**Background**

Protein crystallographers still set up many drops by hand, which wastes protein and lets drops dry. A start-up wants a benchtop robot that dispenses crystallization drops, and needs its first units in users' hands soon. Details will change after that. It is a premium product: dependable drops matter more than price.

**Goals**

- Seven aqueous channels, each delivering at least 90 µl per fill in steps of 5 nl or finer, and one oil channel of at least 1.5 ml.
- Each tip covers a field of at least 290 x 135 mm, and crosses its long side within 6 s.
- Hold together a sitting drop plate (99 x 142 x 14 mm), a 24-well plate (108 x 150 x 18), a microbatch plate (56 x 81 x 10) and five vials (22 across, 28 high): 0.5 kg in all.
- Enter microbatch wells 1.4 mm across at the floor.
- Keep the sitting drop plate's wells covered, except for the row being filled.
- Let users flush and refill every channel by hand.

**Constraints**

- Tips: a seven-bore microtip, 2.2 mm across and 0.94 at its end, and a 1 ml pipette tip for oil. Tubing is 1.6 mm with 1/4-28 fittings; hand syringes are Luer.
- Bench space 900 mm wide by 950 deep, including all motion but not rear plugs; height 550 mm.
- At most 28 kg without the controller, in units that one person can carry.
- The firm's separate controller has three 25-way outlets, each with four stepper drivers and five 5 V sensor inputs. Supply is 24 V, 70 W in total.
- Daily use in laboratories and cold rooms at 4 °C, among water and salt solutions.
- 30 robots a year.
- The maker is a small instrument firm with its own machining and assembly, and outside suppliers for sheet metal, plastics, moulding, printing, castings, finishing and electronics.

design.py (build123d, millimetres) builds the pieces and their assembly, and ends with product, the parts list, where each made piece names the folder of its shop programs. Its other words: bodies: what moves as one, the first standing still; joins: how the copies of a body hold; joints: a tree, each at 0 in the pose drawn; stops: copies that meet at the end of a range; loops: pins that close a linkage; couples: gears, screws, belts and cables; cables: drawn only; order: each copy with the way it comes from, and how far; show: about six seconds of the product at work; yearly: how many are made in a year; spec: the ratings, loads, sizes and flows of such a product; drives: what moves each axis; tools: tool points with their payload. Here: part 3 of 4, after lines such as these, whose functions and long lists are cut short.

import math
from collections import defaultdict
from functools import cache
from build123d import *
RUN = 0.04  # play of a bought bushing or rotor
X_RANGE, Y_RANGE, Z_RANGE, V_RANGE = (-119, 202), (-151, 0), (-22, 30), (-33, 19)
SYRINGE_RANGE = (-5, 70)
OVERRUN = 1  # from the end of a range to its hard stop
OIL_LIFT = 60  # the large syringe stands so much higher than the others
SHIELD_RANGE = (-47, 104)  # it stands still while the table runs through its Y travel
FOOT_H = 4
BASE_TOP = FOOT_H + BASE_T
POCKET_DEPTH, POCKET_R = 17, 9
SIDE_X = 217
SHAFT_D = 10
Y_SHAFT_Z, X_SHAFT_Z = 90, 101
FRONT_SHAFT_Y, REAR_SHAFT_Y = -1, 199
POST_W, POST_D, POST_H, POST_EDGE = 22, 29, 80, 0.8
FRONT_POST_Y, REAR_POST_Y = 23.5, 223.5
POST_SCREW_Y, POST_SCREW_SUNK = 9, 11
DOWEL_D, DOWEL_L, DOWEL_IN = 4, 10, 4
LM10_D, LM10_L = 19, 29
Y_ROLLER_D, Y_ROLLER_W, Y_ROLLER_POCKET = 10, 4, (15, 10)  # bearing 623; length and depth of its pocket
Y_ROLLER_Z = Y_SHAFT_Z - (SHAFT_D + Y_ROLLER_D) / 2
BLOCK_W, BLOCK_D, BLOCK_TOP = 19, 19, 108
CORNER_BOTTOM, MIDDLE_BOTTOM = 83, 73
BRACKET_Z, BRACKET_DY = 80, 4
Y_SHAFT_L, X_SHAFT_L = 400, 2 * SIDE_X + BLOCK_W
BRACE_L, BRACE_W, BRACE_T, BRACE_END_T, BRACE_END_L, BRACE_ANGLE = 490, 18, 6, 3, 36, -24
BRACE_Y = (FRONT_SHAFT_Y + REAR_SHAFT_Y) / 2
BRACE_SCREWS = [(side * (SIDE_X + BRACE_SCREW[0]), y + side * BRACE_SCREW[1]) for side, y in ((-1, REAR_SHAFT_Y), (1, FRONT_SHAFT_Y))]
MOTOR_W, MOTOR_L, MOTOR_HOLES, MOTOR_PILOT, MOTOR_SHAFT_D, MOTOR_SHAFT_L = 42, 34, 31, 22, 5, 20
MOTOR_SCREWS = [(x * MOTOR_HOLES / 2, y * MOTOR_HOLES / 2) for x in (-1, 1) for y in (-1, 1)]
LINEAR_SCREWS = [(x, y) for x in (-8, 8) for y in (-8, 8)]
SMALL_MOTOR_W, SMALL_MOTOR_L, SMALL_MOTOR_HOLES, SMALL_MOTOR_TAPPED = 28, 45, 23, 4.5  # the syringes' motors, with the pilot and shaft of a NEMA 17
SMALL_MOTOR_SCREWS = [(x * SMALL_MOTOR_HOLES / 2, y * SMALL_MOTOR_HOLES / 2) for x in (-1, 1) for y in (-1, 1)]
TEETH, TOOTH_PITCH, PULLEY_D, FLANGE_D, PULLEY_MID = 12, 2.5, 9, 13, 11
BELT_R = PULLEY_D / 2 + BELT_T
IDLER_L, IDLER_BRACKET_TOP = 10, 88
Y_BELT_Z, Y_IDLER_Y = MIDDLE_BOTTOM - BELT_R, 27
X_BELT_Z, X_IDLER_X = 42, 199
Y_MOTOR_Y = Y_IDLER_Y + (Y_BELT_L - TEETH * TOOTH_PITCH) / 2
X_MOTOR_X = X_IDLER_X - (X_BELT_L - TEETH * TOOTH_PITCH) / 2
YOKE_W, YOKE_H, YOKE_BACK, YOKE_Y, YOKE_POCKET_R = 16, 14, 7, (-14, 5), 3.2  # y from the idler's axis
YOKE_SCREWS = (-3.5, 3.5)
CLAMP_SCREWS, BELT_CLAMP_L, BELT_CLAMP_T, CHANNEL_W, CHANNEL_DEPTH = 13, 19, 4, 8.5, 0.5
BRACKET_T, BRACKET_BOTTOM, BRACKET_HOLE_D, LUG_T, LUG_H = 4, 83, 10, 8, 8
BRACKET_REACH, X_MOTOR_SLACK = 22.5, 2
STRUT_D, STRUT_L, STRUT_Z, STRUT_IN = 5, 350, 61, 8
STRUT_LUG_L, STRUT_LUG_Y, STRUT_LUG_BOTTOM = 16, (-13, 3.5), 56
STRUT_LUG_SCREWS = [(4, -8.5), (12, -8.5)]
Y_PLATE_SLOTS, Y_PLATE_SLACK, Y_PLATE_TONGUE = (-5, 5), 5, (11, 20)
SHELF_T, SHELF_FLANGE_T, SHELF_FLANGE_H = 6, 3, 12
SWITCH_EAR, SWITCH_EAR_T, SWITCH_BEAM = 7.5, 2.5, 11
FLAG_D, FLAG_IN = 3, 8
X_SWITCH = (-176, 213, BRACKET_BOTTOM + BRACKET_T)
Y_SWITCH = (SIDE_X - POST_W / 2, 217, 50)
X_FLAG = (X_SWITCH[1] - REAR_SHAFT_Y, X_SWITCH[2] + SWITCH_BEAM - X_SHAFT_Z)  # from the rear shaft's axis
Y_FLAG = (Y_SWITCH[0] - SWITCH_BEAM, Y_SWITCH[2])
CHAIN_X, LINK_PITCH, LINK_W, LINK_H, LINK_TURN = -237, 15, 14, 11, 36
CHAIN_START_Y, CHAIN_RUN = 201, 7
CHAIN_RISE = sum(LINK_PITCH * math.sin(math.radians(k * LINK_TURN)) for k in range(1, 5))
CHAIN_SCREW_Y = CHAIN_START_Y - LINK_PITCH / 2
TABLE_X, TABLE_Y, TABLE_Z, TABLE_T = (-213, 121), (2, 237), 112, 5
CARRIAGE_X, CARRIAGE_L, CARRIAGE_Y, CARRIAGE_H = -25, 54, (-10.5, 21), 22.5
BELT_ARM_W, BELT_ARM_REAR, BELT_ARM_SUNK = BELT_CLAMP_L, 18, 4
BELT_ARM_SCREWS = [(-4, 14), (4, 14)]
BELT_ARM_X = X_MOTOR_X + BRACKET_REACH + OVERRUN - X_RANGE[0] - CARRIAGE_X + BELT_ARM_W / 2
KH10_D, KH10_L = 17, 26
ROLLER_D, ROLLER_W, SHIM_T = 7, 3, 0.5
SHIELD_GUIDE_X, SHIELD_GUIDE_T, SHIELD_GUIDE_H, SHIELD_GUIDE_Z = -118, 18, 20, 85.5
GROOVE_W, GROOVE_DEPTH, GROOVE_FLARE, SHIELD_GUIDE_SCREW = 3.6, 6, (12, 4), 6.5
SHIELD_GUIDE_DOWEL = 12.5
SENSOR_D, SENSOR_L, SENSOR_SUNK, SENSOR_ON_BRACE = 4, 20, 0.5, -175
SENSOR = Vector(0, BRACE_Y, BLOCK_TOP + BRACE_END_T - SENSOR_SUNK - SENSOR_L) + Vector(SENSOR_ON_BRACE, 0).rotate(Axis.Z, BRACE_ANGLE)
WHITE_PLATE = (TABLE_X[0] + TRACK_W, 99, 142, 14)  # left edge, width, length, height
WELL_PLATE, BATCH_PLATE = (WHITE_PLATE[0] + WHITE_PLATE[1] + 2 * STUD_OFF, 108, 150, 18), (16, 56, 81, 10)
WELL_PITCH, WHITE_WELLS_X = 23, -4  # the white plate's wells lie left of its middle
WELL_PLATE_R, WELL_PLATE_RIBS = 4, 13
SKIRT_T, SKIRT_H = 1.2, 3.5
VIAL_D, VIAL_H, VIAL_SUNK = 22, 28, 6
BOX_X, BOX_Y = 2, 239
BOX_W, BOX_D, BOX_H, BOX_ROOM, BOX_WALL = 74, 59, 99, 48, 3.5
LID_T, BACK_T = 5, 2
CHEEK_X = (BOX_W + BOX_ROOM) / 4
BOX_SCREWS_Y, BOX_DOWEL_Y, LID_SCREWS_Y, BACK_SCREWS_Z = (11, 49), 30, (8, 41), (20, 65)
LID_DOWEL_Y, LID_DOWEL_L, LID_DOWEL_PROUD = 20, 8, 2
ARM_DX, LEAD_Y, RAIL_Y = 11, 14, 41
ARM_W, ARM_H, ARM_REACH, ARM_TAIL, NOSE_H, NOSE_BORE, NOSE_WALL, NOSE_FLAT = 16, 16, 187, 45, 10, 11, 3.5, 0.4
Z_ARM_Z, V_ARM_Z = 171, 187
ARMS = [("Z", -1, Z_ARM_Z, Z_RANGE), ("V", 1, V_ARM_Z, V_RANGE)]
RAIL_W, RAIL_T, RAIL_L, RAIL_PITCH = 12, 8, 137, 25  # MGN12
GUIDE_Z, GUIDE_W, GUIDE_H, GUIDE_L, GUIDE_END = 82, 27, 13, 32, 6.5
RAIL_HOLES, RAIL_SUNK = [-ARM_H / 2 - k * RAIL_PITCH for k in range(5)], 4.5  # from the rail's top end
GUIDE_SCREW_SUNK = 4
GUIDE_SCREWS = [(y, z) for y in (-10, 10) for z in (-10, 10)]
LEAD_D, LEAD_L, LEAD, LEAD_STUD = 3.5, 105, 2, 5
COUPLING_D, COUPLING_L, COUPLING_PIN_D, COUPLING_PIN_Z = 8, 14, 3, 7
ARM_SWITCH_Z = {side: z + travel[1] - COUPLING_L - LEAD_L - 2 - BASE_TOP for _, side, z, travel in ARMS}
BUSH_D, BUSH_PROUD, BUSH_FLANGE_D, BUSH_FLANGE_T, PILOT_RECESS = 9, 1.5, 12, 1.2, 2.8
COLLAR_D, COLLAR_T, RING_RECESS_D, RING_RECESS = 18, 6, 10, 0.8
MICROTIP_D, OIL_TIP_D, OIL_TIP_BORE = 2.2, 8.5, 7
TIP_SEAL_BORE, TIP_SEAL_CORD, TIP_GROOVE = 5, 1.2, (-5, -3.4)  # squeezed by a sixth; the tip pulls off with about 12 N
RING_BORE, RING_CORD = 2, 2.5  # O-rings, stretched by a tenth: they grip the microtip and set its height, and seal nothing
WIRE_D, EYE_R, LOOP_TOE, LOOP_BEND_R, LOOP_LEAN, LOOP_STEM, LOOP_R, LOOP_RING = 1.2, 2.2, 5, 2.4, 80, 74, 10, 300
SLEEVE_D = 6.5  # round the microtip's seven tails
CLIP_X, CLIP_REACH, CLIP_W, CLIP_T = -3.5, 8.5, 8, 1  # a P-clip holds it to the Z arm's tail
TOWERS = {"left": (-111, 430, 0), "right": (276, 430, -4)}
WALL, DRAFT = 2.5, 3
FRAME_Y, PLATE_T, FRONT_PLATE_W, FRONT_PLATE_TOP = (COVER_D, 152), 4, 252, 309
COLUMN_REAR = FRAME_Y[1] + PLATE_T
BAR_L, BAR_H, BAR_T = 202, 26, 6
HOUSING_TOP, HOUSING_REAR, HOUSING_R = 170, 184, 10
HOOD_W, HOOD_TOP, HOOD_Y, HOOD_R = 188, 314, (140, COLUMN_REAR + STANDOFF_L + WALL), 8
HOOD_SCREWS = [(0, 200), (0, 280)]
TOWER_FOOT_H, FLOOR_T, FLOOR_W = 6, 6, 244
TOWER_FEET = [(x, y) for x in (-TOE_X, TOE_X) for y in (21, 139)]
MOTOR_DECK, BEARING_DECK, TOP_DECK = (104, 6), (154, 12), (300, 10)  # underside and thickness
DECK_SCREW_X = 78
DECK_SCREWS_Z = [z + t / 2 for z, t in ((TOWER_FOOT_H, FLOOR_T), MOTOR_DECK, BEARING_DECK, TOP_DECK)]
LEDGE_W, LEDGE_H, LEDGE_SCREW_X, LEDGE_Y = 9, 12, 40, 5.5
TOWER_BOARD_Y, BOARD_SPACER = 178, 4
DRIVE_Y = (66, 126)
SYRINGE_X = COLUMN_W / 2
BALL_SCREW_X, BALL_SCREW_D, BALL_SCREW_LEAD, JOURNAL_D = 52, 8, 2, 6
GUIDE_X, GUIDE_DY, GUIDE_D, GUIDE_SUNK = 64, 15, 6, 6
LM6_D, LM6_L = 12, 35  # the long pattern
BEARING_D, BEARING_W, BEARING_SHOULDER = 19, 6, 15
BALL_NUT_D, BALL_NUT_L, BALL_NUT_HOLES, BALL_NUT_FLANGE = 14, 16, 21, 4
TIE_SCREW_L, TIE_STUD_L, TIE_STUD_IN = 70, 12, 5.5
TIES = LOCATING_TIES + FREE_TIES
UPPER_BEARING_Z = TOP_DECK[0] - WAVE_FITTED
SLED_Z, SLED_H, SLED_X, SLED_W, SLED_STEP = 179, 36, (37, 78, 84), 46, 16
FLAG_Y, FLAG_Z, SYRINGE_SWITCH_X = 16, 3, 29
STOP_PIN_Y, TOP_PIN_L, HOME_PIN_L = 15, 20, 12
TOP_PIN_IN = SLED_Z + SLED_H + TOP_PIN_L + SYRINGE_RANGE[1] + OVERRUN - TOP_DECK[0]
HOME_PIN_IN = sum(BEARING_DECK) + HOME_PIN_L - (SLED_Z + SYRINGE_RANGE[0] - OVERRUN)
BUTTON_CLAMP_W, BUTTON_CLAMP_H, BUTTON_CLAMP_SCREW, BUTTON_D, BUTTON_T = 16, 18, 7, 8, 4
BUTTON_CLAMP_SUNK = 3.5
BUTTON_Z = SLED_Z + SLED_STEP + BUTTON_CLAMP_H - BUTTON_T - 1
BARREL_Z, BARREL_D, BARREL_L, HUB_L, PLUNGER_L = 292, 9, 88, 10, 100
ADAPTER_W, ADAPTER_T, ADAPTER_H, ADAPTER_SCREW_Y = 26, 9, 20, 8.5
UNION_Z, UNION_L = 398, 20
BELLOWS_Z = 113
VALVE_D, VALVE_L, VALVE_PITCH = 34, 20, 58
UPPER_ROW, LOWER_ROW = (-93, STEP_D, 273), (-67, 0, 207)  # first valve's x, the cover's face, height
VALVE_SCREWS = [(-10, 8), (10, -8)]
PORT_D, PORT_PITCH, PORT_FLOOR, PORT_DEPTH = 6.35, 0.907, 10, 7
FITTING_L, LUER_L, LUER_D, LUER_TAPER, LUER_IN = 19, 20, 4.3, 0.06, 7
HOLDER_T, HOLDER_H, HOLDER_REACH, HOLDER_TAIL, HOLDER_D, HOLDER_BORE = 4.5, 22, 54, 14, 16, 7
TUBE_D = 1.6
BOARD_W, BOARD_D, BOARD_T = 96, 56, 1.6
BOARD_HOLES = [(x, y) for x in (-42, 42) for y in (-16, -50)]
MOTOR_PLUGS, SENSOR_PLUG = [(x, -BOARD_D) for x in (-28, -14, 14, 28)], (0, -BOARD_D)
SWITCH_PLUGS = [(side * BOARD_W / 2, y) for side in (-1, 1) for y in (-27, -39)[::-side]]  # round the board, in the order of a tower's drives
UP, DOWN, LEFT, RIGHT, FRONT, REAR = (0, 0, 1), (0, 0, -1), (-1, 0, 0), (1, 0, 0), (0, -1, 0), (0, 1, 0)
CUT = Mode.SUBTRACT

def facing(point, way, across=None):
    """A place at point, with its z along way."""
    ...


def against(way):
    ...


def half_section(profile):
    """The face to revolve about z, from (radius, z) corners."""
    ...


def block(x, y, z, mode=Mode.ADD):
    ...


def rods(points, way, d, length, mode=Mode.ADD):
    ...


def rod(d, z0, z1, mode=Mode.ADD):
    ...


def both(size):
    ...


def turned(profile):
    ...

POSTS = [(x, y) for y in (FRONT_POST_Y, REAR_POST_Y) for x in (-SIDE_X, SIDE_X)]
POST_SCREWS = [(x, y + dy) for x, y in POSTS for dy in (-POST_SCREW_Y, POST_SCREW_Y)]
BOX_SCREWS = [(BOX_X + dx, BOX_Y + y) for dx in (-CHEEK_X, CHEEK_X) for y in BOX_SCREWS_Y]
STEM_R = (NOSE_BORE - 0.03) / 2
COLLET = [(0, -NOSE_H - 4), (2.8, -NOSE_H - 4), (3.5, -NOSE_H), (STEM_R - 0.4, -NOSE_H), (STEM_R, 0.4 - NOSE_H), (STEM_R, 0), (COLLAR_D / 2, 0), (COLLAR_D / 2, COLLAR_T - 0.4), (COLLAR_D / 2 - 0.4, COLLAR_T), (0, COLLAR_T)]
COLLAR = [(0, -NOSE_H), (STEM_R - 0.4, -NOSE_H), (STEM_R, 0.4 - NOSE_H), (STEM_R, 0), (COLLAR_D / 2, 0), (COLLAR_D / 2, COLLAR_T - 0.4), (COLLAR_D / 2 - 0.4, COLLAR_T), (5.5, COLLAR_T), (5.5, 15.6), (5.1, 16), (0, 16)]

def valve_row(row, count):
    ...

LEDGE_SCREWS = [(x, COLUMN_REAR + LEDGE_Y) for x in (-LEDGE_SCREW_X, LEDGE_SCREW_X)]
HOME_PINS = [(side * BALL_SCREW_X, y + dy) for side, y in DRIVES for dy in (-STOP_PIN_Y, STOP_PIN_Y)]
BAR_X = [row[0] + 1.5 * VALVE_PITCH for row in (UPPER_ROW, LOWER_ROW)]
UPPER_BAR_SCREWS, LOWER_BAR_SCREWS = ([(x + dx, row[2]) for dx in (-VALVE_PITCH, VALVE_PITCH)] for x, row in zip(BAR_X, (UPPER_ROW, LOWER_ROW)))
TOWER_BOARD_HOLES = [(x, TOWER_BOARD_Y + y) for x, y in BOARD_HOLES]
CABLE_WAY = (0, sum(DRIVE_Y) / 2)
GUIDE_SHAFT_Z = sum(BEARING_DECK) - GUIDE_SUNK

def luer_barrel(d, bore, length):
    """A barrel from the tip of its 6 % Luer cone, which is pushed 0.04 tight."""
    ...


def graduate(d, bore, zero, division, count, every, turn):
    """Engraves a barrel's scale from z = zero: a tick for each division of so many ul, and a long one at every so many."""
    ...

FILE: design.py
@cache
def make_glass_barrel():
    with BuildPart() as barrel:
        luer_barrel(16, 12.5, 84)
        add(graduate(16, 12.5, 12.5, 200, 25, 5, -90), mode=CUT)
        with BuildSketch(Plane.XY.offset(81.5)):
            Circle(12)
            Rectangle(24, 18, mode=Mode.INTERSECT)
            Circle(12.5 / 2, mode=CUT)
        extrude(amount=2.5)
    return barrel.part


@cache
def make_glass_plunger():
    return turned([(0, 56), (6.25, 56), (6.25, 123), (4.8, 126), (4.8, 133), (8, 135), (9, 136.5), (8, 138), (0, 138)])


@cache
def make_plastic_barrel():
    with BuildPart() as barrel:
        luer_barrel(17, 15, 81)
        add(graduate(17, 15, 12.5, 500, 20, 2, -90), mode=CUT)
        with BuildSketch(Plane.XY.offset(79.5)):
            SlotOverall(34, 19)
            Circle(7.5, mode=CUT)
        extrude(amount=1.5)
    return barrel.part


@cache
def make_plastic_plunger():
    with BuildPart() as plunger:
        rod(15, 13, 19)
        block(both(12), both(1.2), (19, 96))
        block(both(1.2), both(12), (19, 96))
        rod(20, 96, 97.5)
    return plunger.part

@cache
def make_syringe_barrel(bore, volume):
    """Gas-tight syringe, from the upper face of its flange."""
    r = BARREL_D / 2
    with BuildPart() as barrel:
        revolve(half_section([(bore / 2 + RUN / 2, -2), (7, -2), (7, 0), (r, 0), (r, BARREL_L), (bore / 2 + RUN / 2, BARREL_L)]), Axis.Z)
        add(graduate(BARREL_D, bore, BARREL_L - 2, -volume / 20, 20, 2, 0), mode=CUT)
    return barrel.part


@cache
def make_syringe_needle():
    top, r, tip = BARREL_L + HUB_L, BARREL_D / 2, UNION_Z + 8 - BARREL_Z
    return turned([(0.15, BARREL_L), (r, BARREL_L), (r, top - 5), (r - 0.6, top - 5), (r - 0.6, top - 4), (r, top - 4), (r, top), (0.35, top), (0.35, tip), (0.15, tip)])


@cache
def make_syringe_plunger(bore):
    return turned([(0, 0), (BUTTON_D / 2, 0), (BUTTON_D / 2, BUTTON_T), (bore / 2, BUTTON_T), (bore / 2, PLUNGER_L), (0, PLUNGER_L)])


@cache
def make_needle_union():
    ribs = [(r, 4 * k + dz) for k in range(1, 5) for r, dz in ((6.5, -0.5), (5.8, 0), (6.5, 0.5))]
    return turned([(0.31, 0), (6, 0), (6.5, 0.5), *ribs, (6.5, UNION_L), (PORT_D / 2, UNION_L), (PORT_D / 2, UNION_L - 9), (0.31, UNION_L - 9)])


@cache
def make_microtip():  # its seven bores are drawn as one
    """From the collet's shoulder."""
    return turned([(0.2, -42), (0.47, -42), (0.47, -32), (MICROTIP_D / 2, -31), (MICROTIP_D / 2, 14), (0.2, 14)])


@cache
def make_oil_tip():
    """1 ml pipette tip, from the shoulder that lies on the collar."""
    r, b = OIL_TIP_D / 2, OIL_TIP_BORE / 2
    return turned([(0.4, -63), (0.8, -63), (r - 0.6, -36), (r, -26), (r, 0), (r + 0.6, 0), (r + 0.6, 14), (b, 14), (b, -26), (b - 0.5, -36)])


@cache
def make_vial():
    r = VIAL_D / 2
    return turned([(0, 0), (r - 1, 0), (r, 1), (r, 19), (r - 2, 22), (r - 2, 25), (r - 1, 25.5), (r - 1, VIAL_H), (r - 3, VIAL_H), (r - 3, 21.5), (r - 1, 18.5), (r - 1, 1.5), (0, 1.5)])


def wells(plate, z, shift=0):
    return [(plate[1] / 2 + shift + (i - 1.5) * WELL_PITCH, plate[2] / 2 + (j - 2.5) * WELL_PITCH, z) for i in range(4) for j in range(6)]


@cache
def make_sitting_drop_plate():
    _, width, length, height = WHITE_PLATE
    with BuildPart() as plate:
        block((0, width), (0, length), (0, height))
        rods(wells(WHITE_PLATE, height, WHITE_WELLS_X), DOWN, 17, height - 2, CUT)
        for x, _, _ in wells(WHITE_PLATE, height, WHITE_WELLS_X)[::6]:
            block((x - 2.5, x + 2.5), (0, 3), (height - 6, height), CUT)
        with Locations(*wells(WHITE_PLATE, 2, WHITE_WELLS_X)):
            Box(18, 5, height - 4, align=(Align.CENTER, Align.CENTER, Align.MIN))
    return plate.part


@cache
def make_well_plate():
    _, width, length, height = WELL_PLATE
    with BuildPart() as plate:
        block((0, width), (0, length), (0, 2))
        fillet(plate.edges().filter_by(Axis.Z), WELL_PLATE_R)
        block((2, width - 2), (2, length - 2), (2, height - 1))
        with BuildSketch(Plane(origin=(width / 2, length / 2, 2))):
            with GridLocations(width - 4, WELL_PITCH / 2, 2, WELL_PLATE_RIBS):
                Rectangle(2, 1)
        extrude(amount=height - 3)
        block((3.2, width - 3.2), (3.2, length - 3.2), (0, height - 2.2), CUT)
        rods(wells(WELL_PLATE, height), DOWN, 19.5, height - 1)
        rods(wells(WELL_PLATE, height), DOWN, 16.5, height - 2.2, CUT)
    return plate.part


@cache
def make_microbatch_plate():
    _, width, length, height = BATCH_PLATE
    with BuildPart() as plate:
        block((0, width), (0, length), (0, height))
        block((5, width - 5), (5, length - 5), (height - 3, height), CUT)
        block((SKIRT_T, width - SKIRT_T), (SKIRT_T, length - SKIRT_T), (0, SKIRT_H), CUT)
        with Locations((width / 2, length / 2, height - 3)):
            with GridLocations(5, 5, 6, 12):
                Cone(0.7, 2, 2, align=(Align.CENTER, Align.CENTER, Align.MAX), mode=CUT)
    return plate.part


# ---------------------------------------------------------------- assembly

places, bodies, order = defaultdict(list), defaultdict(list, bench=[]), []
joins, joints, couples, drives, loops, stops, cables = [], [], [], [], [], [], []
SCREW_NAMES = {"ISO4762": "Cap screw", "ISO10642": "Countersunk screw", "ISO7380": "Button screw", "ISO4026": "Set screw"}
CAP, SUNK, BUTTON, GRUB = SCREW_NAMES
standard_screws = {}


class Station:
    """A place where pieces are put together, step by step. Points and ways are given in its frame."""

    def __init__(self, frame=Location(), body="bench", steps=order):
        self.frame, self.body, self.steps = frame, body, steps

    def point(self, p):
        return [round(v, 4) for v in (self.frame * Location(p)).position]

    def way(self, w):
        return [round(v, 6) for v in (self.frame * Location(w)).position - self.frame.position]

    def within(self, place, body=None):
        return Station(self.frame * place, body or self.body, self.steps)

    def copy(self, piece, place=(0, 0, 0), body=None):
        places[piece].append(self.frame * (place if isinstance(place, Location) else Location(place)))
        name = f"{piece}-{len(places[piece])}"
        bodies[body or self.body].append(name)
        return name

    def put(self, copies, way, travel):
        self.steps.append({"put": list(copies), "from": self.way(way), "travel": travel})
        return copies

    def fit(self, piece, spots, way=UP, travel=30, to=None, how="press"):
        copies = self.put([self.copy(piece, spot) for spot in spots], way, travel)
        joins.extend([copy, to, how] for copy in copies if to)
        return copies

    def one(self, piece, spot=(0, 0, 0), way=UP, travel=30, to=None, how="press"):
        return self.fit(piece, [spot], way, travel, to, how)[0]

    def screws(self, standard, d, length, points, way):
        piece = f"{SCREW_NAMES[standard]} M{d}x{length}"
        standard_screws[piece] = f"{standard} M{d}x{length}"
        return self.fit(piece, [facing(p, way) for p in points], way, length + 4)

    def aside(self, name, body=None):
        """A group that is built on the side, and brought in as one."""
        self.steps.append({"group": name, "steps": []})
        return Station(self.frame, body or self.body, self.steps[-1]["steps"])

    def joint(self, name, kind, on, at, axis, **more):
        joints.append({"name": name, "type": kind, "on": on, "moves": name, "at": self.point(at), "axis": self.way(axis), **more})

    def stepper(self, piece, rotor_body, thickness, d, spots):
        """A motor from behind a plate, with its four screws."""
        motor = self.put([self.copy(piece), self.copy(piece + " rotor", body=rotor_body)], DOWN, 30)
        self.screws(CAP, d, thickness + 4, [(x, y, thickness) for x, y in spots], UP)
        return motor

    def pulley(self, rotor_body, z, hub):
        """With the belt's middle at z and its hub that way; its set screw bears on the shaft's flat."""
        on_shaft = self.within(facing((0, 0, z + hub[2] * PULLEY_MID), against(hub)), rotor_body)
        pulley = on_shaft.one("Pulley", way=against(hub))
        on_shaft.screws(GRUB, 3, 4, [(MOTOR_SHAFT_D / 2 + 3.5, 0, 3.5)], RIGHT)
        return pulley

    def flag(self, mouth, way, holder):
        self.one("Dowel 3x20", facing(Vector(mouth) - Vector(way) * FLAG_IN, way), way, FLAG_IN + 2, holder)

    def switch(self, place, length):
        spot = self.within(place)
        switch = spot.one("Optical switch", travel=8)
        spot.screws(BUTTON, 3, length, [(0, SWITCH_EAR, SWITCH_EAR_T)], UP)
        return switch

    def board(self):
        group = self.aside(f"board {len(places['Interface board']) + 1}")
        board = group.one("Interface board")
        group.one("D socket", (0, 0, BOARD_T), to=board, how="solder")
        self.put([f"@board {len(places['Interface board'])}"], UP, 25)
        self.screws(BUTTON, 3, 6 if self.way(UP)[2] < 0 else 10, [(x, y, BOARD_T) for x, y in BOARD_HOLES], UP)

    def plug(self, spot):
        return self.point((*spot, BOARD_T + 3))


def cable(d, finish, *stations):
    """A cable or tube through (body, point) or plain points on the bench; it runs smoothly from each to the next."""
    spots = [s if isinstance(s[0], str) else ("bench", s) for s in stations]
    points = [Vector(*p) for _, p in spots]
    legs = [b - a for a, b in zip(points, points[1:])]
    if finish == FEP:
        legs = [leg.normalized() for leg in legs]  # a tube springs into wide curves
    ways = [(a + b).normalized() for a, b in zip([legs[0], *legs], [*legs, legs[-1]])]
    cables.append({"d": d, "finish": finish, "through": [[body, [round(v, 2) for v in p], [round(v, 3) for v in way]] for (body, _), p, way in zip(spots, points, ways)]})


FEP, LEAD_WIRE = "#dde2ea plastic", "grey rubber"
SLEEVE_START = (BOX_X - ARM_DX + CLIP_X + CLIP_REACH, BOX_Y + LEAD_Y + ARM_TAIL + CLIP_T + SLEEVE_D / 2, Z_ARM_Z - 10)
CHANNELS = {"left": ("Green", "Red", "Blue", "Yellow"), "right": ("Purple", "Orange", "White", "Black")}
CHANNEL_DRIVES = [(-1, DRIVE_Y[1]), (-1, DRIVE_Y[0]), (1, DRIVE_Y[0]), (1, DRIVE_Y[1])]
# Each needle tube's arch over its tower, and each tail's way down to the bench
ARCHES = {
    "left": [[(-104, 108, 448), (-152, 66, 400), (-149, 24, 320)], [(-102, 56, 450), (-135, 35, 402), (-122, 14, 326)], [(52, 60, 457), (-14, 35, 405), (-17, 14, 332)], [(58, 110, 452), (8, 70, 404), (18, 27, 342), (37, 12, 302)]],
    "right": [[(-124, 110, 444), (-186, 75, 402), (-165, 28, 327)], [(-126, 58, 449), (-177, 42, 414), (-138, 14, 343)], [(36, 60, 445), (-31, 38, 393), (-22, 12, 320)], [(48, 105, 440), (15, 60, 381), (26, 14, 322)]],
}
TAILS = {
    "left": [[(-113, -14, 89), (-102, -22, 28), (-55, -36, 6)], [(-67, -14, 92), (-72, -24, 36), (-25, -44, 9)], [(-42, -14, 102), (-54, -22, 48), (0, -50, 13)], [(110, -12, 120), (120, -16, 40), (112, -45, 14)]],
    "right": [[(-46, -12, 130), (-8, -18, 60), (-60, -50, 10)], [(8, -12, 112), (36, -18, 42), (-20, -56, 7)], [(50, -12, 106), (46, -18, 34), (-4, -62, 4)], [(83, -22, 150), (120, -24, 24), (50, -68, 2)]],
}
oil_tube = []


def syringe_drive(tower, number, side, y):
    """Home switch, carriage, ball screw, bearings and guide shafts, from above into the bearing deck."""
    name, drive = f"syringe {number}", tower.within(Location((0, y, 0), (0, 0, 0 if side > 0 else 180)))
    spindle, deck_top, lift = f"{name} spindle", sum(BEARING_DECK), OIL_LIFT * (number == 8)
    z = SLED_Z + lift
    drive.switch(Location((SYRINGE_SWITCH_X, FLAG_Y, deck_top), (0, 0, 90)), 8)
    group = drive.aside(name, name)
    carriage = group.one("Syringe carriage", (BALL_SCREW_X, 0, z))
    group.fit("Bushing LM6LUU", [(GUIDE_X, dy, z + (SLED_H - LM6_L) / 2) for dy in (-GUIDE_DY, GUIDE_DY)], UP, 40, carriage, "glue")
    group.fit(f"Dowel 4x{TOP_PIN_L}", [(BALL_SCREW_X, dy, z + SLED_H - TOP_PIN_IN) for dy in (-STOP_PIN_Y, STOP_PIN_Y)], UP, 8, carriage)
    group.flag((SLED_X[0], FLAG_Y, z + FLAG_Z), LEFT, carriage)
    screw, nut = group.put([group.copy("Ball screw", (BALL_SCREW_X, 0, deck_top), spindle), group.copy("Ball nut", (BALL_SCREW_X, 0, z))], DOWN, 125)
    group.screws(BUTTON, 3, 10, [(BALL_SCREW_X + x, 0, z - BALL_NUT_FLANGE) for x in both(BALL_NUT_HOLES)], DOWN)
    for seat_z, way, travel in ((deck_top - BEARING_W, DOWN, 40), (UPPER_BEARING_Z, UP, 10)):
        inner, _ = group.put([group.copy("Bearing 626 inner", (BALL_SCREW_X, 0, seat_z), spindle), group.copy("Bearing 626 outer", (BALL_SCREW_X, 0, seat_z), "bench")], way, travel)
        joins.append([inner, screw, "press"])
    drive.put(["@" + name], UP, 45)
    drive.fit("Guide shaft", [(GUIDE_X, dy, GUIDE_SHAFT_Z) for dy in (-GUIDE_DY, GUIDE_DY)], UP, 60 + lift)
    # Dosing pushes the screw onto the lower bearing's solid seat. The spring keeps it there against the pull of a refill, so it has no end float.
    drive.one("Wave spring", (BALL_SCREW_X, 0, UPPER_BEARING_Z + BEARING_W), travel=12)
    joins.append([f"Bellows coupling-{number}", screw, "clamp"])
    drive.joint(name, "slide", "bench", (BALL_SCREW_X, 0, z), UP, range=[end - lift for end in SYRINGE_RANGE])
    drive.joint(spindle, "hinge", "bench", (BALL_SCREW_X, 0, deck_top), UP)
    couples.append({"follows": spindle, "drive": name, "ratio": -360 / BALL_SCREW_LEAD, "between": [screw, nut], "unit": True})
    drives.append({"joint": name, "by": [f"Syringe motor-{number}", f"Syringe motor rotor-{number}"], "rated": 25, "peak": 35, "speed": 4})


def mount_syringe(tower, number, side, y, colour):
    name, drive = f"syringe {number}", tower.within(Location((0, y, 0), (0, 0, 0 if side > 0 else 180)))
    size, lift = ("Large", OIL_LIFT) if number == 8 else ("Small", 0)
    top, clamp_z, button_z = (SYRINGE_X, 0, BARREL_Z), SLED_Z + SLED_STEP + lift, BUTTON_Z + lift
    group = drive.aside(f"{name} with clamp", name)
    group.one("Button clamp", (SYRINGE_X, 0, clamp_z))
    barrel, needle, _ = group.put([group.copy(f"{size} barrel", top, "bench"), group.copy(f"{size} needle", top, "bench"), group.copy(f"{size} plunger", (SYRINGE_X, 0, button_z))], UP, 10)
    liner = group.within(Location(), "bench").one("Barrel liner", (SYRINGE_X, 0, TOP_DECK[0]), UP, 110, barrel)
    group.screws(GRUB, 3, 4, [(SYRINGE_X + BUTTON_D / 2 + 4, 0, button_z + BUTTON_T / 2)], RIGHT)
    drive.put([f"@{name} with clamp"], RIGHT, 20)
    drive.within(Location(), name).screws(CAP, 3, 20, [(SYRINGE_X + BUTTON_CLAMP_W / 2 - BUTTON_CLAMP_SUNK, 0, clamp_z + BUTTON_CLAMP_SCREW)], RIGHT)
    drive.one("Barrel adapter", top, RIGHT, 15, to=liner, how="clamp")
    drive.screws(SUNK, 3, 16, [(SYRINGE_X + ADAPTER_T, dy, DECK_SCREWS_Z[3]) for dy in (-ADAPTER_SCREW_Y, ADAPTER_SCREW_Y)], RIGHT)
    if number == 8:
        return UNION_Z + 8
    drive.one("Needle union", (SYRINGE_X, 0, UNION_Z), travel=12, to=needle)
    drive.one(f"{colour} fitting", (SYRINGE_X, 0, UNION_Z + UNION_L - 9), travel=12)
    return UNION_Z + UNION_L - 9 + FITTING_L


def mount_valve(tower, name, spot, colour, holder_turn=None):
    """Gives its Luer adapter, and the mouths of its side and bottom fittings."""
    x, y, z = spot
    if holder_turn is not None:
        tower.one("Tip holder", Location(spot, (0, holder_turn, 0)), FRONT, 20)
        y -= HOLDER_T
    group, place = tower.aside(name), facing((x, y, z), FRONT)
    body, plug = group.put([group.copy("Valve body", place), group.copy("Valve plug", place, name)], FRONT, 20)
    port = lambda way, r: (x + way[0] * r, y - VALVE_L / 2, z + way[2] * r)
    for way in (LEFT, DOWN):
        group.one(f"{colour} fitting", facing(port(way, PORT_FLOOR), way), way, 12)
    luer = group.one("Luer adapter", port(UP, PORT_FLOOR), UP, 12)
    tower.put(["@" + name], FRONT, 40)
    valve = tower.within(place)
    valve.screws(CAP, 2.5, 25 if holder_turn is None else 30, [(dx, dz, VALVE_L - 3) for dx, dz in VALVE_SCREWS], UP)
    valve.joint(name, "hinge", "bench", (0, 0, VALVE_L), UP, holds_by=[plug, body])
    mouth = PORT_FLOOR + FITTING_L
    return luer, [port(LEFT, mouth + 5), port(LEFT, mouth)], [port(DOWN, mouth), port(DOWN, mouth + 5)]


def build_tower(hand, first):
    x, y, yaw = TOWERS[hand]
    tower = Station(Location((x, y, 0), (0, 0, yaw)))
    channels = list(zip(range(first, first + 4), CHANNEL_DRIVES, CHANNELS[hand]))
    deck_screws = lambda y, k: [(x, y, DECK_SCREWS_Z[k]) for x in (-DECK_SCREW_X, DECK_SCREW_X)]
    front, floor_top = FRAME_Y[0] - PLATE_T, TOWER_FOOT_H + FLOOR_T

    floor = tower.one("Floor plate", (0, 0, TOWER_FOOT_H))
    tower.fit("Tower foot", [(x, y, TOWER_FOOT_H) for x, y in TOWER_FEET], DOWN, 10, floor, "glue")
    tower.fit("Board spacer", [(x, y, floor_top) for x, y in TOWER_BOARD_HOLES])
    board = tower.within(Location((0, TOWER_BOARD_Y, floor_top + BOARD_SPACER)))
    board.board()
    tower.one("Front plate", facing((0, FRAME_Y[0], 0), FRONT), FRONT)
    tower.screws(CAP, 3, 10, deck_screws(front, 0), FRONT)
    tower.fit("Long spacer", [facing((x, front, z), FRONT) for x, z in LOWER_BAR_SCREWS], FRONT)
    tower.screws(SUNK, 4, 10, [(x, FRAME_Y[0], z) for x, z in LOWER_BAR_SCREWS], REAR)

    # The three decks are drawn together on the bench, each located on the next, and only then screwed between the plates.
    stack = tower.aside(f"{hand} drives")
    stack.one("Motor deck", (0, 0, MOTOR_DECK[0]))
    for (number, (side, y), _), plug in zip(channels, MOTOR_PLUGS):
        spindle = f"syringe {number} spindle"
        _, rotor = stack.within(Location((side * BALL_SCREW_X, y, MOTOR_DECK[0]))).stepper("Syringe motor", spindle, MOTOR_DECK[1], 2.5, SMALL_MOTOR_SCREWS)
        stack.within(Location(), spindle).one("Bellows coupling", (side * BALL_SCREW_X, y, BELLOWS_Z), to=rotor, how="clamp")
        inside, z = side * (BALL_SCREW_X - SMALL_MOTOR_W / 2), MOTOR_DECK[0] - SMALL_MOTOR_L + 6
        cable(3, LEAD_WIRE, board.plug(plug), *map(tower.point, [(plug[0], 112, 21), (plug[0] * 0.8, 100, 34), (inside - side * 18, y, z - 9), (inside - side * 6, y, z), (inside, y, z)]))
    stack.fit("Deck spacer", [(x, y, sum(MOTOR_DECK)) for x, y in TIES], UP, 30)
    deck = stack.one("Bearing deck", (0, 0, BEARING_DECK[0]))
    stack.fit(f"Dowel 4x{HOME_PIN_L}", [(x, y, sum(BEARING_DECK) - HOME_PIN_IN) for x, y in HOME_PINS], UP, 8, deck)
    for (number, (side, y), _), plug in zip(channels, SWITCH_PLUGS):
        syringe_drive(stack, number, side, y)
        plug_y, rise_y, z = TOWER_BOARD_Y + plug[1], (CABLE_WAY[1] + 2 * y) / 3, sum(BEARING_DECK)
        way = [(54, plug_y - 1, 22), (55, plug_y - 9, 32), (44, plug_y - 22, 44), (12, rise_y, 50), (5, rise_y, 80), (5, rise_y, z - 20), (5, rise_y, z), (14, (rise_y + y) / 2, z + 9)]
        way += [(SYRINGE_SWITCH_X - 3, y + side * 3, z + 6), (SYRINGE_SWITCH_X, y + side * (FLAG_Y - 6.5), z + 3)]
        cable(2, LEAD_WIRE, board.plug(plug), *[tower.point((side * x, y, z)) for x, y, z in way])
    group = stack.aside(f"{hand} top plate")
    group.one("Top plate", (0, 0, TOP_DECK[0]))
    group.screws(GRUB, 4, TIE_STUD_L, [(x, y, TOP_DECK[0] + TIE_STUD_IN - TIE_STUD_L) for x, y in TIES], DOWN)
    group.fit("Tie pillar", [(x, y, sum(BEARING_DECK)) for x, y in TIES], DOWN, 12)
    stack.put([f"@{hand} top plate"], UP, 150)
    stack.screws(CAP, 4, TIE_SCREW_L, [(x, y, MOTOR_DECK[0]) for x, y in TIES], DOWN)
    tower.put([f"@{hand} drives"], REAR, 140)
    tower.screws(CAP, 3, 10, [p for k in (1, 2, 3) for p in deck_screws(front, k)], FRONT)
    tower.one("Rear plate", facing((0, COLUMN_REAR, 0), FRONT), REAR, 35)
    tower.screws(CAP, 3, 10, [p for k in (0, 1, 3) for p in deck_screws(COLUMN_REAR, k)], REAR)
    tower.one("Cover ledge", (0, COLUMN_REAR, DECK_SCREWS_Z[2]), REAR)
    tower.screws(CAP, 3, 20, deck_screws(COLUMN_REAR + LEDGE_W, 2), REAR)

    tower.one("Motor cover", way=REAR, travel=150)
    tower.screws(BUTTON, 3, 8, [(x, y, HOUSING_TOP) for x, y in LEDGE_SCREWS], UP)
    tower.fit("Standoff", [facing((x, COLUMN_REAR, z), REAR) for x, z in HOOD_SCREWS], REAR)
    tower.one("Column cover", way=REAR, travel=35)
    tower.screws(BUTTON, 4, 8, [(x, HOOD_Y[1], z) for x, z in HOOD_SCREWS], REAR)
    tower.fit("Standoff", [facing((x, front, z), FRONT) for x, z in UPPER_BAR_SCREWS], FRONT)
    for row, x, spots, length in zip((UPPER_ROW, LOWER_ROW), BAR_X, (UPPER_BAR_SCREWS, LOWER_BAR_SCREWS), (12, 10)):
        tower.one("Valve bar", facing((x, row[1] + WALL + BAR_T, row[2]), FRONT), FRONT)
        tower.screws(SUNK, 4, length, [(x, row[1] + WALL, z) for x, z in spots], FRONT)
    tower.one(f"{hand.capitalize()} front cover", way=FRONT, travel=50)

    for k, (number, (side, y), colour) in reversed(list(enumerate(channels))):
        top = mount_syringe(tower, number, side, y, colour)
        spot = valve_row(UPPER_ROW, 4)[k]
        luer, inlet, outlet = mount_valve(tower, f"upper valve {number}", spot, colour, 180 if number == 8 else None)
        tip = (spot[0], inlet[0][1], spot[2] + PORT_FLOOR + LUER_L - LUER_IN)
        kind = "Plastic" if number == 8 else "Glass"
        barrel, _ = tower.put([tower.copy(f"{kind} barrel", tip), tower.copy(f"{kind} plunger", tip)], UP, 12)
        joins.append([barrel, luer, "press"])
        cable(TUBE_D, FEP, *map(tower.point, [(side * SYRINGE_X, y, top), (side * SYRINGE_X, y, top + 4), *ARCHES[hand][k], *inlet]))
        if number < 8:
            _, lower_inlet, lower_outlet = mount_valve(tower, f"lower valve {number}", valve_row(LOWER_ROW, 4)[k], colour, 0 if number == 1 else None)
            cable(TUBE_D, FEP, *map(tower.point, [*outlet, (spot[0] - 9, -5, 232), (spot[0] - 15, -10, 216), *lower_inlet]))
            outlet = lower_outlet
        else:
            outlet += [(spot[0], -4, 232), (spot[0], -8, 205)]
        tail = [tower.point(p) for p in outlet + TAILS[hand][k]]
        x, y, z = SLEEVE_START
        if number < 8:
            cable(TUBE_D, FEP, *tail, (x + 4 * (number - 4), y + 36, 30), ("Z", (x + number - 4, y + 12, z - 55)), ("Z", (x, y, z - 8)), ("Z", SLEEVE_START))
        else:
            oil_tube.extend(tail)


def chain_turns(y):
    """The angles of the chain's hinges over the first 90 of Y travel: it unbends link by link below, and bends above."""
    rolled = -y / (2 * LINK_PITCH)
    share = lambda k: round(LINK_TURN * min(max(rolled - k, 0), 1), 2)
    return {**{f"chain {k + 1}": -share(k) for k in range(3)}, **{f"chain {k + 6}": share(k) for k in range(3)}}


def lay_chain(loader):
    """Screws its lower end to the base. Gives the other links, and the way of the cable through them."""
    angles = [0] * CHAIN_RUN + [k * LINK_TURN for k in range(1, 5)] + [180] * CHAIN_RUN
    pivot, body, links, way = Vector(CHAIN_X, CHAIN_START_Y, BASE_TOP + LINK_H / 2), "bench", [], []
    for k, angle in enumerate(angles):
        ahead, last = Vector(FRONT).rotate(Axis.X, -angle), k == len(angles) - 1
        if last:
            loops.append({"between": [body, "Y"], "at": loader.point(pivot), "axis": list(LEFT)})
            body = "Y"
        elif k >= CHAIN_RUN:
            bent = angle != angles[k - 1]
            loader.joint(f"chain {k - CHAIN_RUN + 1}", "hinge", body, pivot, LEFT, range=[-LINK_TURN * bent - 2 * (k > CHAIN_RUN), 40 - LINK_TURN * bent], limp=True)
            body = joints[-1]["name"]
        place = Plane(pivot, ahead, UP if last else Vector(UP).rotate(Axis.X, -angle)).location
        links.append(loader.copy("Chain end" if k == 0 or last else "Chain link", place, body))
        way.append((body, tuple(pivot + ahead * LINK_PITCH / 2)))
        pivot += ahead * LINK_PITCH
    loader.put(links[:1], UP, 20)
    loader.screws(BUTTON, 3, 6, [(CHAIN_X, CHAIN_SCREW_Y, BASE_TOP + 1.2)], UP)
    return links[1:], way


def thread_belt(station, axis, place):
    """Lays the endless belt round its pulley; place has its x along the belt and its z along the wheels' axes."""
    belt = station.copy(f"{axis} belt", place)
    station.steps.append({"put": [belt], "in_place": "threaded"})
    return belt


def belt_drive(run, axis, motor, pulley, idler, belt, holder, motor_x, idler_x):
    run.joint(f"{axis} rotor", "hinge", run.body, (motor_x, 0, 0), UP)
    run.joint(f"{axis} idler", "hinge", run.body, (idler_x, 0, 0), UP)
    couples.append({"follows": f"{axis} rotor", "drive": axis, "ratio": -360 / (TEETH * TOOTH_PITCH), "between": [pulley, holder], "belt": belt})
    couples.append({"follows": f"{axis} idler", "drive": f"{axis} rotor", "between": [idler, pulley], "belt": belt})
    drives.append({"joint": axis, "by": list(motor), "rated": 25, "peak": 30, "speed": 70})


def clamp_belt(station, side):
    """The clamp goes in from the side, between the belt's two runs."""
    clamp = station.copy("Belt clamp")
    station.steps.append({"put": [clamp], "path": [station.way((0, 0, 2)), station.way((side * 25, 0, 0))]})
    station.screws(CAP, 3, 10, [(x, 0, BELT_CLAMP_T) for x in both(CLAMP_SCREWS)], UP)
    return clamp

def build_frame(loader):
    """Posts, Y frame, both belt drives and the chain."""
    frame = loader.within(Location(), "Y")
    loader.joint("Y", "slide", "bench", (SIDE_X, REAR_SHAFT_Y, Y_SHAFT_Z), REAR, range=list(Y_RANGE))
    loader.joint("X", "slide", "Y", (CARRIAGE_X, REAR_SHAFT_Y, X_SHAFT_Z), RIGHT, range=list(X_RANGE), after={"shield": SHIELD_RANGE[0]})
    links, cable_way = lay_chain(loader)
    low_post = (-SIDE_X, REAR_POST_Y)
    group = loader.aside("roller post")
    post = group.one("Roller post", (*low_post, BASE_TOP))
    on_axle = lambda x: facing((x - SIDE_X, REAR_POST_Y, Y_ROLLER_Z), RIGHT)
    _, roller = group.put([group.copy("Bearing 623 inner", on_axle(-Y_ROLLER_W / 2)), group.copy("Bearing 623 outer", on_axle(-Y_ROLLER_W / 2), "Y roller")], UP, 15)
    group.fit("Shim ring", [on_axle(-Y_ROLLER_W / 2 - SHIM_T), on_axle(Y_ROLLER_W / 2)], UP, 15)
    group.one(f"Dowel 3x{POST_W}", on_axle(-POST_W / 2), LEFT, 25, post)
    loader.joint("Y roller", "hinge", "bench", (*low_post, Y_ROLLER_Z), RIGHT)
    couples.append({"follows": "Y roller", "drive": "Y", "between": [roller, "Y shaft-1"], "friction": True})
    loader.put(["@roller post"], UP, 30)
    tall_posts = [spot for spot in POSTS if spot != low_post]
    for piece, (x, y) in zip(("Plain post", "Idler post", "Motor post"), tall_posts):
        loader.one(piece, (x, y, BASE_TOP))
    loader.screws(CAP, 4, 20, [(x, y, FOOT_H + POST_SCREW_SUNK) for x, y in POST_SCREWS], DOWN)
    loader.fit("Bushing LM10UU", [facing((x, y - LM10_L / 2, Y_SHAFT_Z), REAR) for x, y in tall_posts], FRONT, 35)
    loader.screws(GRUB, 3, 6, [(x, y, Y_SHAFT_Z + LM10_D / 2 + 6) for x, y in tall_posts], UP)
    loader.switch(facing(Y_SWITCH, LEFT, UP), 8)

    plate_x = SIDE_X - POST_W / 2 - BRACKET_T
    group = loader.aside("Y motor").within(facing((plate_x, Y_MOTOR_Y, Y_BELT_Z), RIGHT))
    group.one("Y motor plate")
    y_motor = group.stepper("Table motor", "Y rotor", BRACKET_T, 3, MOTOR_SCREWS)
    y_pulley = group.pulley("Y rotor", SIDE_X - plate_x, DOWN)
    loader.put(["@Y motor"], LEFT, 30)
    loader.screws(CAP, 3, 10, [(plate_x, REAR_POST_Y, Y_BELT_Z + z) for z in Y_PLATE_SLOTS], LEFT)
    yoke = loader.one("Idler yoke", (SIDE_X, Y_IDLER_Y, Y_BELT_Z), REAR)
    loader.screws(SUNK, 2.5, 8, [(SIDE_X, FRONT_POST_Y - POST_D / 2, Y_BELT_Z + z) for z in YOKE_SCREWS], FRONT)
    # The belt's loop is pushed through the rear post; the idler is laid into it and pinned in the yoke.
    y_axle = facing((SIDE_X, Y_IDLER_Y, Y_BELT_Z), RIGHT)
    y_belt = thread_belt(loader, "Y", y_axle)
    y_idler, _ = loader.put([loader.copy("Idler", y_axle, "Y idler"), loader.copy("Idler hub", y_axle)], REAR, 25)
    loader.one("Dowel 3x16", y_axle * Location((0, 0, -YOKE_W / 2)), LEFT, 22, yoke)

    # The rear cross shaft with the carriage and the X drive
    group = loader.aside("rear cross shaft", "Y")
    moving = group.within(Location(), "X")
    carriage = moving.one("Carriage", (CARRIAGE_X, REAR_SHAFT_Y, X_SHAFT_Z))
    for x in (-CARRIAGE_L / 2, CARRIAGE_L / 2 - KH10_L):
        moving.one("Bushing KH1026", facing((CARRIAGE_X + x, REAR_SHAFT_Y, X_SHAFT_Z), RIGHT), RIGHT, 60, carriage)
    moving.flag((CARRIAGE_X - CARRIAGE_L / 2, REAR_SHAFT_Y + X_FLAG[0], X_SHAFT_Z + X_FLAG[1]), LEFT, carriage)
    belt_arm_x = CARRIAGE_X + BELT_ARM_X
    moving.one("Belt arm", (belt_arm_x, REAR_SHAFT_Y, X_BELT_Z), DOWN)
    moving.screws(CAP, 3, 25, [(belt_arm_x + x, REAR_SHAFT_Y + y, TABLE_Z - BELT_ARM_SUNK) for x, y in BELT_ARM_SCREWS], UP)
    group.one("X shaft", facing((-X_SHAFT_L / 2, REAR_SHAFT_Y, X_SHAFT_Z), RIGHT, UP), LEFT, 260)
    block_screws = lambda x: [(x, REAR_SHAFT_Y + dy, BRACKET_Z) for dy in (-BRACKET_DY, BRACKET_DY)]
    for piece, way in (("Left middle block", LEFT), ("Right middle block", RIGHT)):
        group.one(piece, (way[0] * SIDE_X, REAR_SHAFT_Y, Y_SHAFT_Z), way)
    group.screws(GRUB, 3, 4, [(x, REAR_SHAFT_Y - SHAFT_D / 2 - 4, X_SHAFT_Z) for x in (-SIDE_X, SIDE_X)], FRONT)
    at_motor = group.within(Location((X_MOTOR_X, REAR_SHAFT_Y, BRACKET_BOTTOM)))
    at_motor.one("X motor bracket", way=DOWN)
    group.one("Chain shelf", (-SIDE_X - BLOCK_W / 2, REAR_SHAFT_Y, BASE_TOP + CHAIN_RISE), LEFT)
    group.screws(SUNK, 3, 30, block_screws(-SIDE_X - BLOCK_W / 2 - SHELF_FLANGE_T), LEFT)
    at_motor.one("Strut lug", (BRACKET_REACH, 0, 0), DOWN)
    at_motor.screws(BUTTON, 3, 10, [(BRACKET_REACH + x, y, BRACKET_T) for x, y in STRUT_LUG_SCREWS], UP)
    motor_face = at_motor.within(facing((0, 0, -MOTOR_L), DOWN))
    x_motor = at_motor.put([motor_face.copy("Table motor"), motor_face.copy("Table motor rotor", body="X rotor")], DOWN, 30)
    at_motor.screws(BUTTON, 3, 8, [(x, y, BRACKET_T) for x, y in MOTOR_SCREWS], UP)
    x_pulley = motor_face.pulley("X rotor", BRACKET_BOTTOM - MOTOR_L - X_BELT_Z, UP)
    group.switch(Location(X_SWITCH, (0, 0, 90)), 6)
    bracket = group.one("X idler bracket", (X_IDLER_X, REAR_SHAFT_Y, X_BELT_Z + IDLER_L / 2), DOWN)
    group.flag((Y_FLAG[0], REAR_SHAFT_Y + BLOCK_D / 2, Y_FLAG[1]), REAR, bracket)
    group.screws(CAP, 3, 25, block_screws(SIDE_X + BLOCK_W / 2), RIGHT)
    # The strut is pushed home and locked while the belt is still slack.
    group.one("Belt strut", facing((X_MOTOR_X + BRACKET_REACH + STRUT_LUG_L - STRUT_IN, REAR_SHAFT_Y, STRUT_Z), RIGHT), RIGHT, STRUT_L + 10)
    group.screws(GRUB, 3, 6, [(X_IDLER_X, REAR_SHAFT_Y - STRUT_D / 2 - 6, STRUT_Z)], FRONT)
    axle = (X_IDLER_X, REAR_SHAFT_Y, X_BELT_Z)
    x_idler, _ = group.put([group.copy("Idler", axle, "X idler"), group.copy("Idler hub", axle)], DOWN, 20)
    group.screws(CAP, 3, 16, [(X_IDLER_X, REAR_SHAFT_Y, X_BELT_Z - IDLER_L / 2)], DOWN)
    x_run = group.within(Location((X_MOTOR_X, REAR_SHAFT_Y, X_BELT_Z)))
    x_belt = thread_belt(x_run, "X", Location())
    x_clamp = clamp_belt(moving.within(facing((belt_arm_x, REAR_SHAFT_Y + BELT_R, X_BELT_Z), FRONT, UP)), -1)
    order.append({"put": ["@rear cross shaft"], "path": [[0, -20, 0], [0, 0, 90]]})

    frame.fit("Y shaft", [facing((x, FRONT_SHAFT_Y - BLOCK_D / 2, Y_SHAFT_Z), REAR) for x in (-SIDE_X, SIDE_X)], FRONT, 410)
    group = loader.aside("front cross shaft", "Y")
    group.one("X shaft", facing((X_SHAFT_L / 2, FRONT_SHAFT_Y, X_SHAFT_Z), LEFT, UP))
    for piece, way in (("Left corner block", LEFT), ("Right corner block", RIGHT)):
        group.one(piece, (way[0] * SIDE_X, FRONT_SHAFT_Y, Y_SHAFT_Z), way)
    group.screws(GRUB, 3, 4, [(x, FRONT_SHAFT_Y - SHAFT_D / 2 - 4, X_SHAFT_Z) for x in (-SIDE_X, SIDE_X)], FRONT)
    loader.put(["@front cross shaft"], FRONT, 30)
    for way in (LEFT, RIGHT):
        frame.screws(GRUB, 3, 4, [(way[0] * (SIDE_X + SHAFT_D / 2 + 4), y, Y_SHAFT_Z) for y in (FRONT_SHAFT_Y, REAR_SHAFT_Y)], way)

    y_clamp = clamp_belt(frame.within(facing((SIDE_X, REAR_SHAFT_Y, MIDDLE_BOTTOM), DOWN)), 1)  # screwed on through the two holes in the base
    belt_drive(loader.within(y_axle), "Y", y_motor, y_pulley, y_idler, y_belt, y_clamp, Y_MOTOR_Y - Y_IDLER_Y, 0)
    belt_drive(x_run, "X", x_motor, x_pulley, x_idler, x_belt, x_clamp, 0, X_IDLER_X - X_MOTOR_X)
    brace_top = BLOCK_TOP + BRACE_END_T
    group = frame.aside("brace")
    brace = group.one("Brace", Location((0, BRACE_Y, brace_top), (0, 0, BRACE_ANGLE)))
    group.one("Shield sensor", SENSOR, UP, SENSOR_L + 5, brace, "glue")
    frame.put(["@brace"], UP, 30)
    frame.screws(SUNK, 2.5, 8, [(x, y, brace_top) for x, y in BRACE_SCREWS], UP)
    order.extend({"put": [link], "in_place": "opened"} for link in links)
    frame.screws(BUTTON, 3, 6, [(CHAIN_X, CHAIN_SCREW_Y, BASE_TOP + CHAIN_RISE + 1.2)], UP)
    return cable_way


def build_arm_box(loader):
    box = loader.within(Location((BOX_X, BOX_Y, BASE_TOP)))
    group = box.aside("arm box")
    channel, guide_z = group.one("Arm box"), SHIELD_GUIDE_Z - BASE_TOP
    group.fit(f"Dowel 4x{LID_DOWEL_L}", [(x, LID_DOWEL_Y, BOX_H + LID_DOWEL_PROUD - LID_DOWEL_L) for x in (-CHEEK_X, CHEEK_X)], UP, 10, channel)
    group.fit(f"Dowel 4x{DOWEL_L}", [facing((x, -DOWEL_IN, guide_z + SHIELD_GUIDE_DOWEL), REAR) for x in (-CHEEK_X, CHEEK_X)], FRONT, 10, channel)
    group.one("Shield guide", (0, 0, guide_z), FRONT)
    group.screws(CAP, 3, 20, [(x, GUIDE_SCREW_SUNK - SHIELD_GUIDE_T, guide_z + SHIELD_GUIDE_SCREW) for x in (-CHEEK_X, CHEEK_X)], FRONT)
    for side, z in ARM_SWITCH_Z.items():
        group.switch(facing((side * ARM_DX, BOX_WALL, z), REAR), 6)
    for name, side, z, travel in ARMS:
        guide = group.within(Location((side * ARM_DX, RAIL_Y, 0), (0, 0, 0 if side > 0 else 180)))
        rail, top = guide.aside(f"{name} rail", name), z + ARM_H - BASE_TOP
        rail.one("Rail", (0, 0, top))
        stop = rail.one("Rail stop", Location((0, 0, top + RAIL_HOLES[-1]), (180 * (name == "V"), 0, 0)), LEFT, 10)
        rail.screws(CAP, 3, 8, [(RAIL_T - RAIL_SUNK, 0, top + RAIL_HOLES[-1])], RIGHT)
        seals = [rail.copy("Rail seal", (0, 0, GUIDE_Z + dz), "bench") for dz in (GUIDE_L / 2, -GUIDE_L / 2 - GUIDE_END)]
        rail.put([rail.copy("Rail block", (0, 0, GUIDE_Z), "bench"), *seals], UP, 120)  # from its arbor, which keeps the balls in
        guide.put([f"@{name} rail"], UP, 90)
        stops.append({"joint": name, "at": travel[1] + OVERRUN, "between": [stop, "Arm box lid-1"]})
        guide.screws(CAP, 3, 12, [(BOX_W / 2 - ARM_DX - GUIDE_SCREW_SUNK, y, GUIDE_Z + dz) for y, dz in GUIDE_SCREWS], RIGHT)
    box.put(["@arm box"], UP, 30)
    loader.screws(CAP, 4, 16, [(x, y, FOOT_H + POCKET_DEPTH) for x, y in BOX_SCREWS], DOWN)

    group = box.aside("arm motors")
    group.one("Arm box lid", (0, 0, BOX_H))
    group.fit("Screw bush", [facing((side * ARM_DX, LEAD_Y, BOX_H + LID_T + BUSH_PROUD), DOWN) for side in (-1, 1)], DOWN)
    for name, side, z, travel in ARMS:
        face = (side * ARM_DX, LEAD_Y, BOX_H)
        motor, nut, screw = group.put([group.copy("Linear stepper", face), group.copy("Rotor nut", face, f"{name} rotor"), group.copy("Lead screw", (*face[:2], z - COUPLING_L - BASE_TOP), name)], DOWN, 55)
        group.screws(SUNK, 2, 8, [(face[0] + x, LEAD_Y + y, BOX_H + LID_T) for x, y in LINEAR_SCREWS], UP)
        box.joint(name, "slide", "bench", (side * ARM_DX, RAIL_Y, GUIDE_Z), UP, range=list(travel))
        box.joint(f"{name} rotor", "hinge", "bench", face, UP)
        couples.append({"follows": f"{name} rotor", "drive": name, "ratio": -360 / LEAD, "between": [nut, screw], "unit": True})
        drives.append({"joint": name, "by": [motor, nut], "rated": 20, "peak": 30, "speed": 25})
    box.put(["@arm motors"], UP, 160)
    box.screws(SUNK, 3, 10, [(x, y, BOX_H + LID_T) for x in (-CHEEK_X, CHEEK_X) for y in LID_SCREWS_Y], UP)
    box.one("Arm box back", facing((0, BOX_D + BACK_T, 0), FRONT), REAR, 20)
    box.screws(BUTTON, 3, 8, [(x, BOX_D + BACK_T, z) for x in (-CHEEK_X, CHEEK_X) for z in BACK_SCREWS_Z], REAR)


def build_arms(loader):
    for name, side, z, _ in reversed(ARMS):
        arm = loader.within(Location((BOX_X + side * ARM_DX, BOX_Y + LEAD_Y, z)), name)
        nose = arm.within(Location((0, -ARM_REACH, NOSE_H)))
        # The lead screw turns freely in its nut until it is run up into the pinned coupling and locked.
        group = arm.aside(f"{name} arm with coupling")
        bar = group.one(f"{name} arm")
        group.one("Screw coupling", way=DOWN, travel=12)
        group.one(f"Dowel {COUPLING_PIN_D}x{ARM_W}", facing((-ARM_W / 2, 0, COUPLING_PIN_Z), RIGHT), (side, 0, 0), 20, bar)
        arm.put([f"@{name} arm with coupling"], UP, 30)
        arm.screws(CAP, 3, 10, [(side * (RAIL_T - RAIL_SUNK), RAIL_Y - LEAD_Y, ARM_H / 2)], (side, 0, 0))
        if name == "Z":
            arm.one("Tube loop", (0, 0, ARM_H))
            arm.screws(BUTTON, 3, 6, [(0, 0, ARM_H + WIRE_D)], UP)
            arm.one("Tube clip", (CLIP_X, ARM_TAIL, ARM_H / 2), REAR, 12)
            arm.screws(BUTTON, 3, 8, [(CLIP_X, ARM_TAIL + 2 * CLIP_T, ARM_H / 2)], REAR)
            group = nose.aside("microtip")
            collet = group.one("Collet")
            tip = group.one("Microtip", travel=55)
            above = [(COLLAR_T - RING_RECESS + (k + 0.5) * RING_CORD, UP, 12) for k in range(3)]
            for ring_z, way, travel in (*above, (COLLET[0][1] - RING_CORD / 2, DOWN, 32)):
                group.one("Height ring", (0, 0, ring_z), way, travel, tip)
            nose.put(["@microtip"], UP, 50)
            joins.append([collet, bar, "rests"])
            # The set screw is backed off, so that the collet lifts when the tip touches a plate, and sinks back by its weight.
            # The tails are heat-set to their arch and clipped to the arm, so that they don't cock it at any height of Z.
            nose.screws(GRUB, 3, 3, [(0, -STEM_R - 3.3, -NOSE_H / 2)], FRONT)
        else:
            collar = nose.one("Tip collar")
            nose.screws(GRUB, 3, 3, [(0, -STEM_R - 3, -NOSE_H / 2)], FRONT)
            tip = nose.one("Oil tip", (0, 0, COLLAR[-1][1]), UP, 70, collar, "rests")
            group = nose.aside("tip adapter").within(Location((0, 0, COLLAR[-1][1] + 14)))
            adapter = group.one("Tip adapter")
            seal = group.one("Tip seal", (0, 0, sum(TIP_GROOVE) / 2), DOWN, 8, adapter)
            nose.put(["@tip adapter"], UP, 12)
            joins.append([seal, tip, "press"])
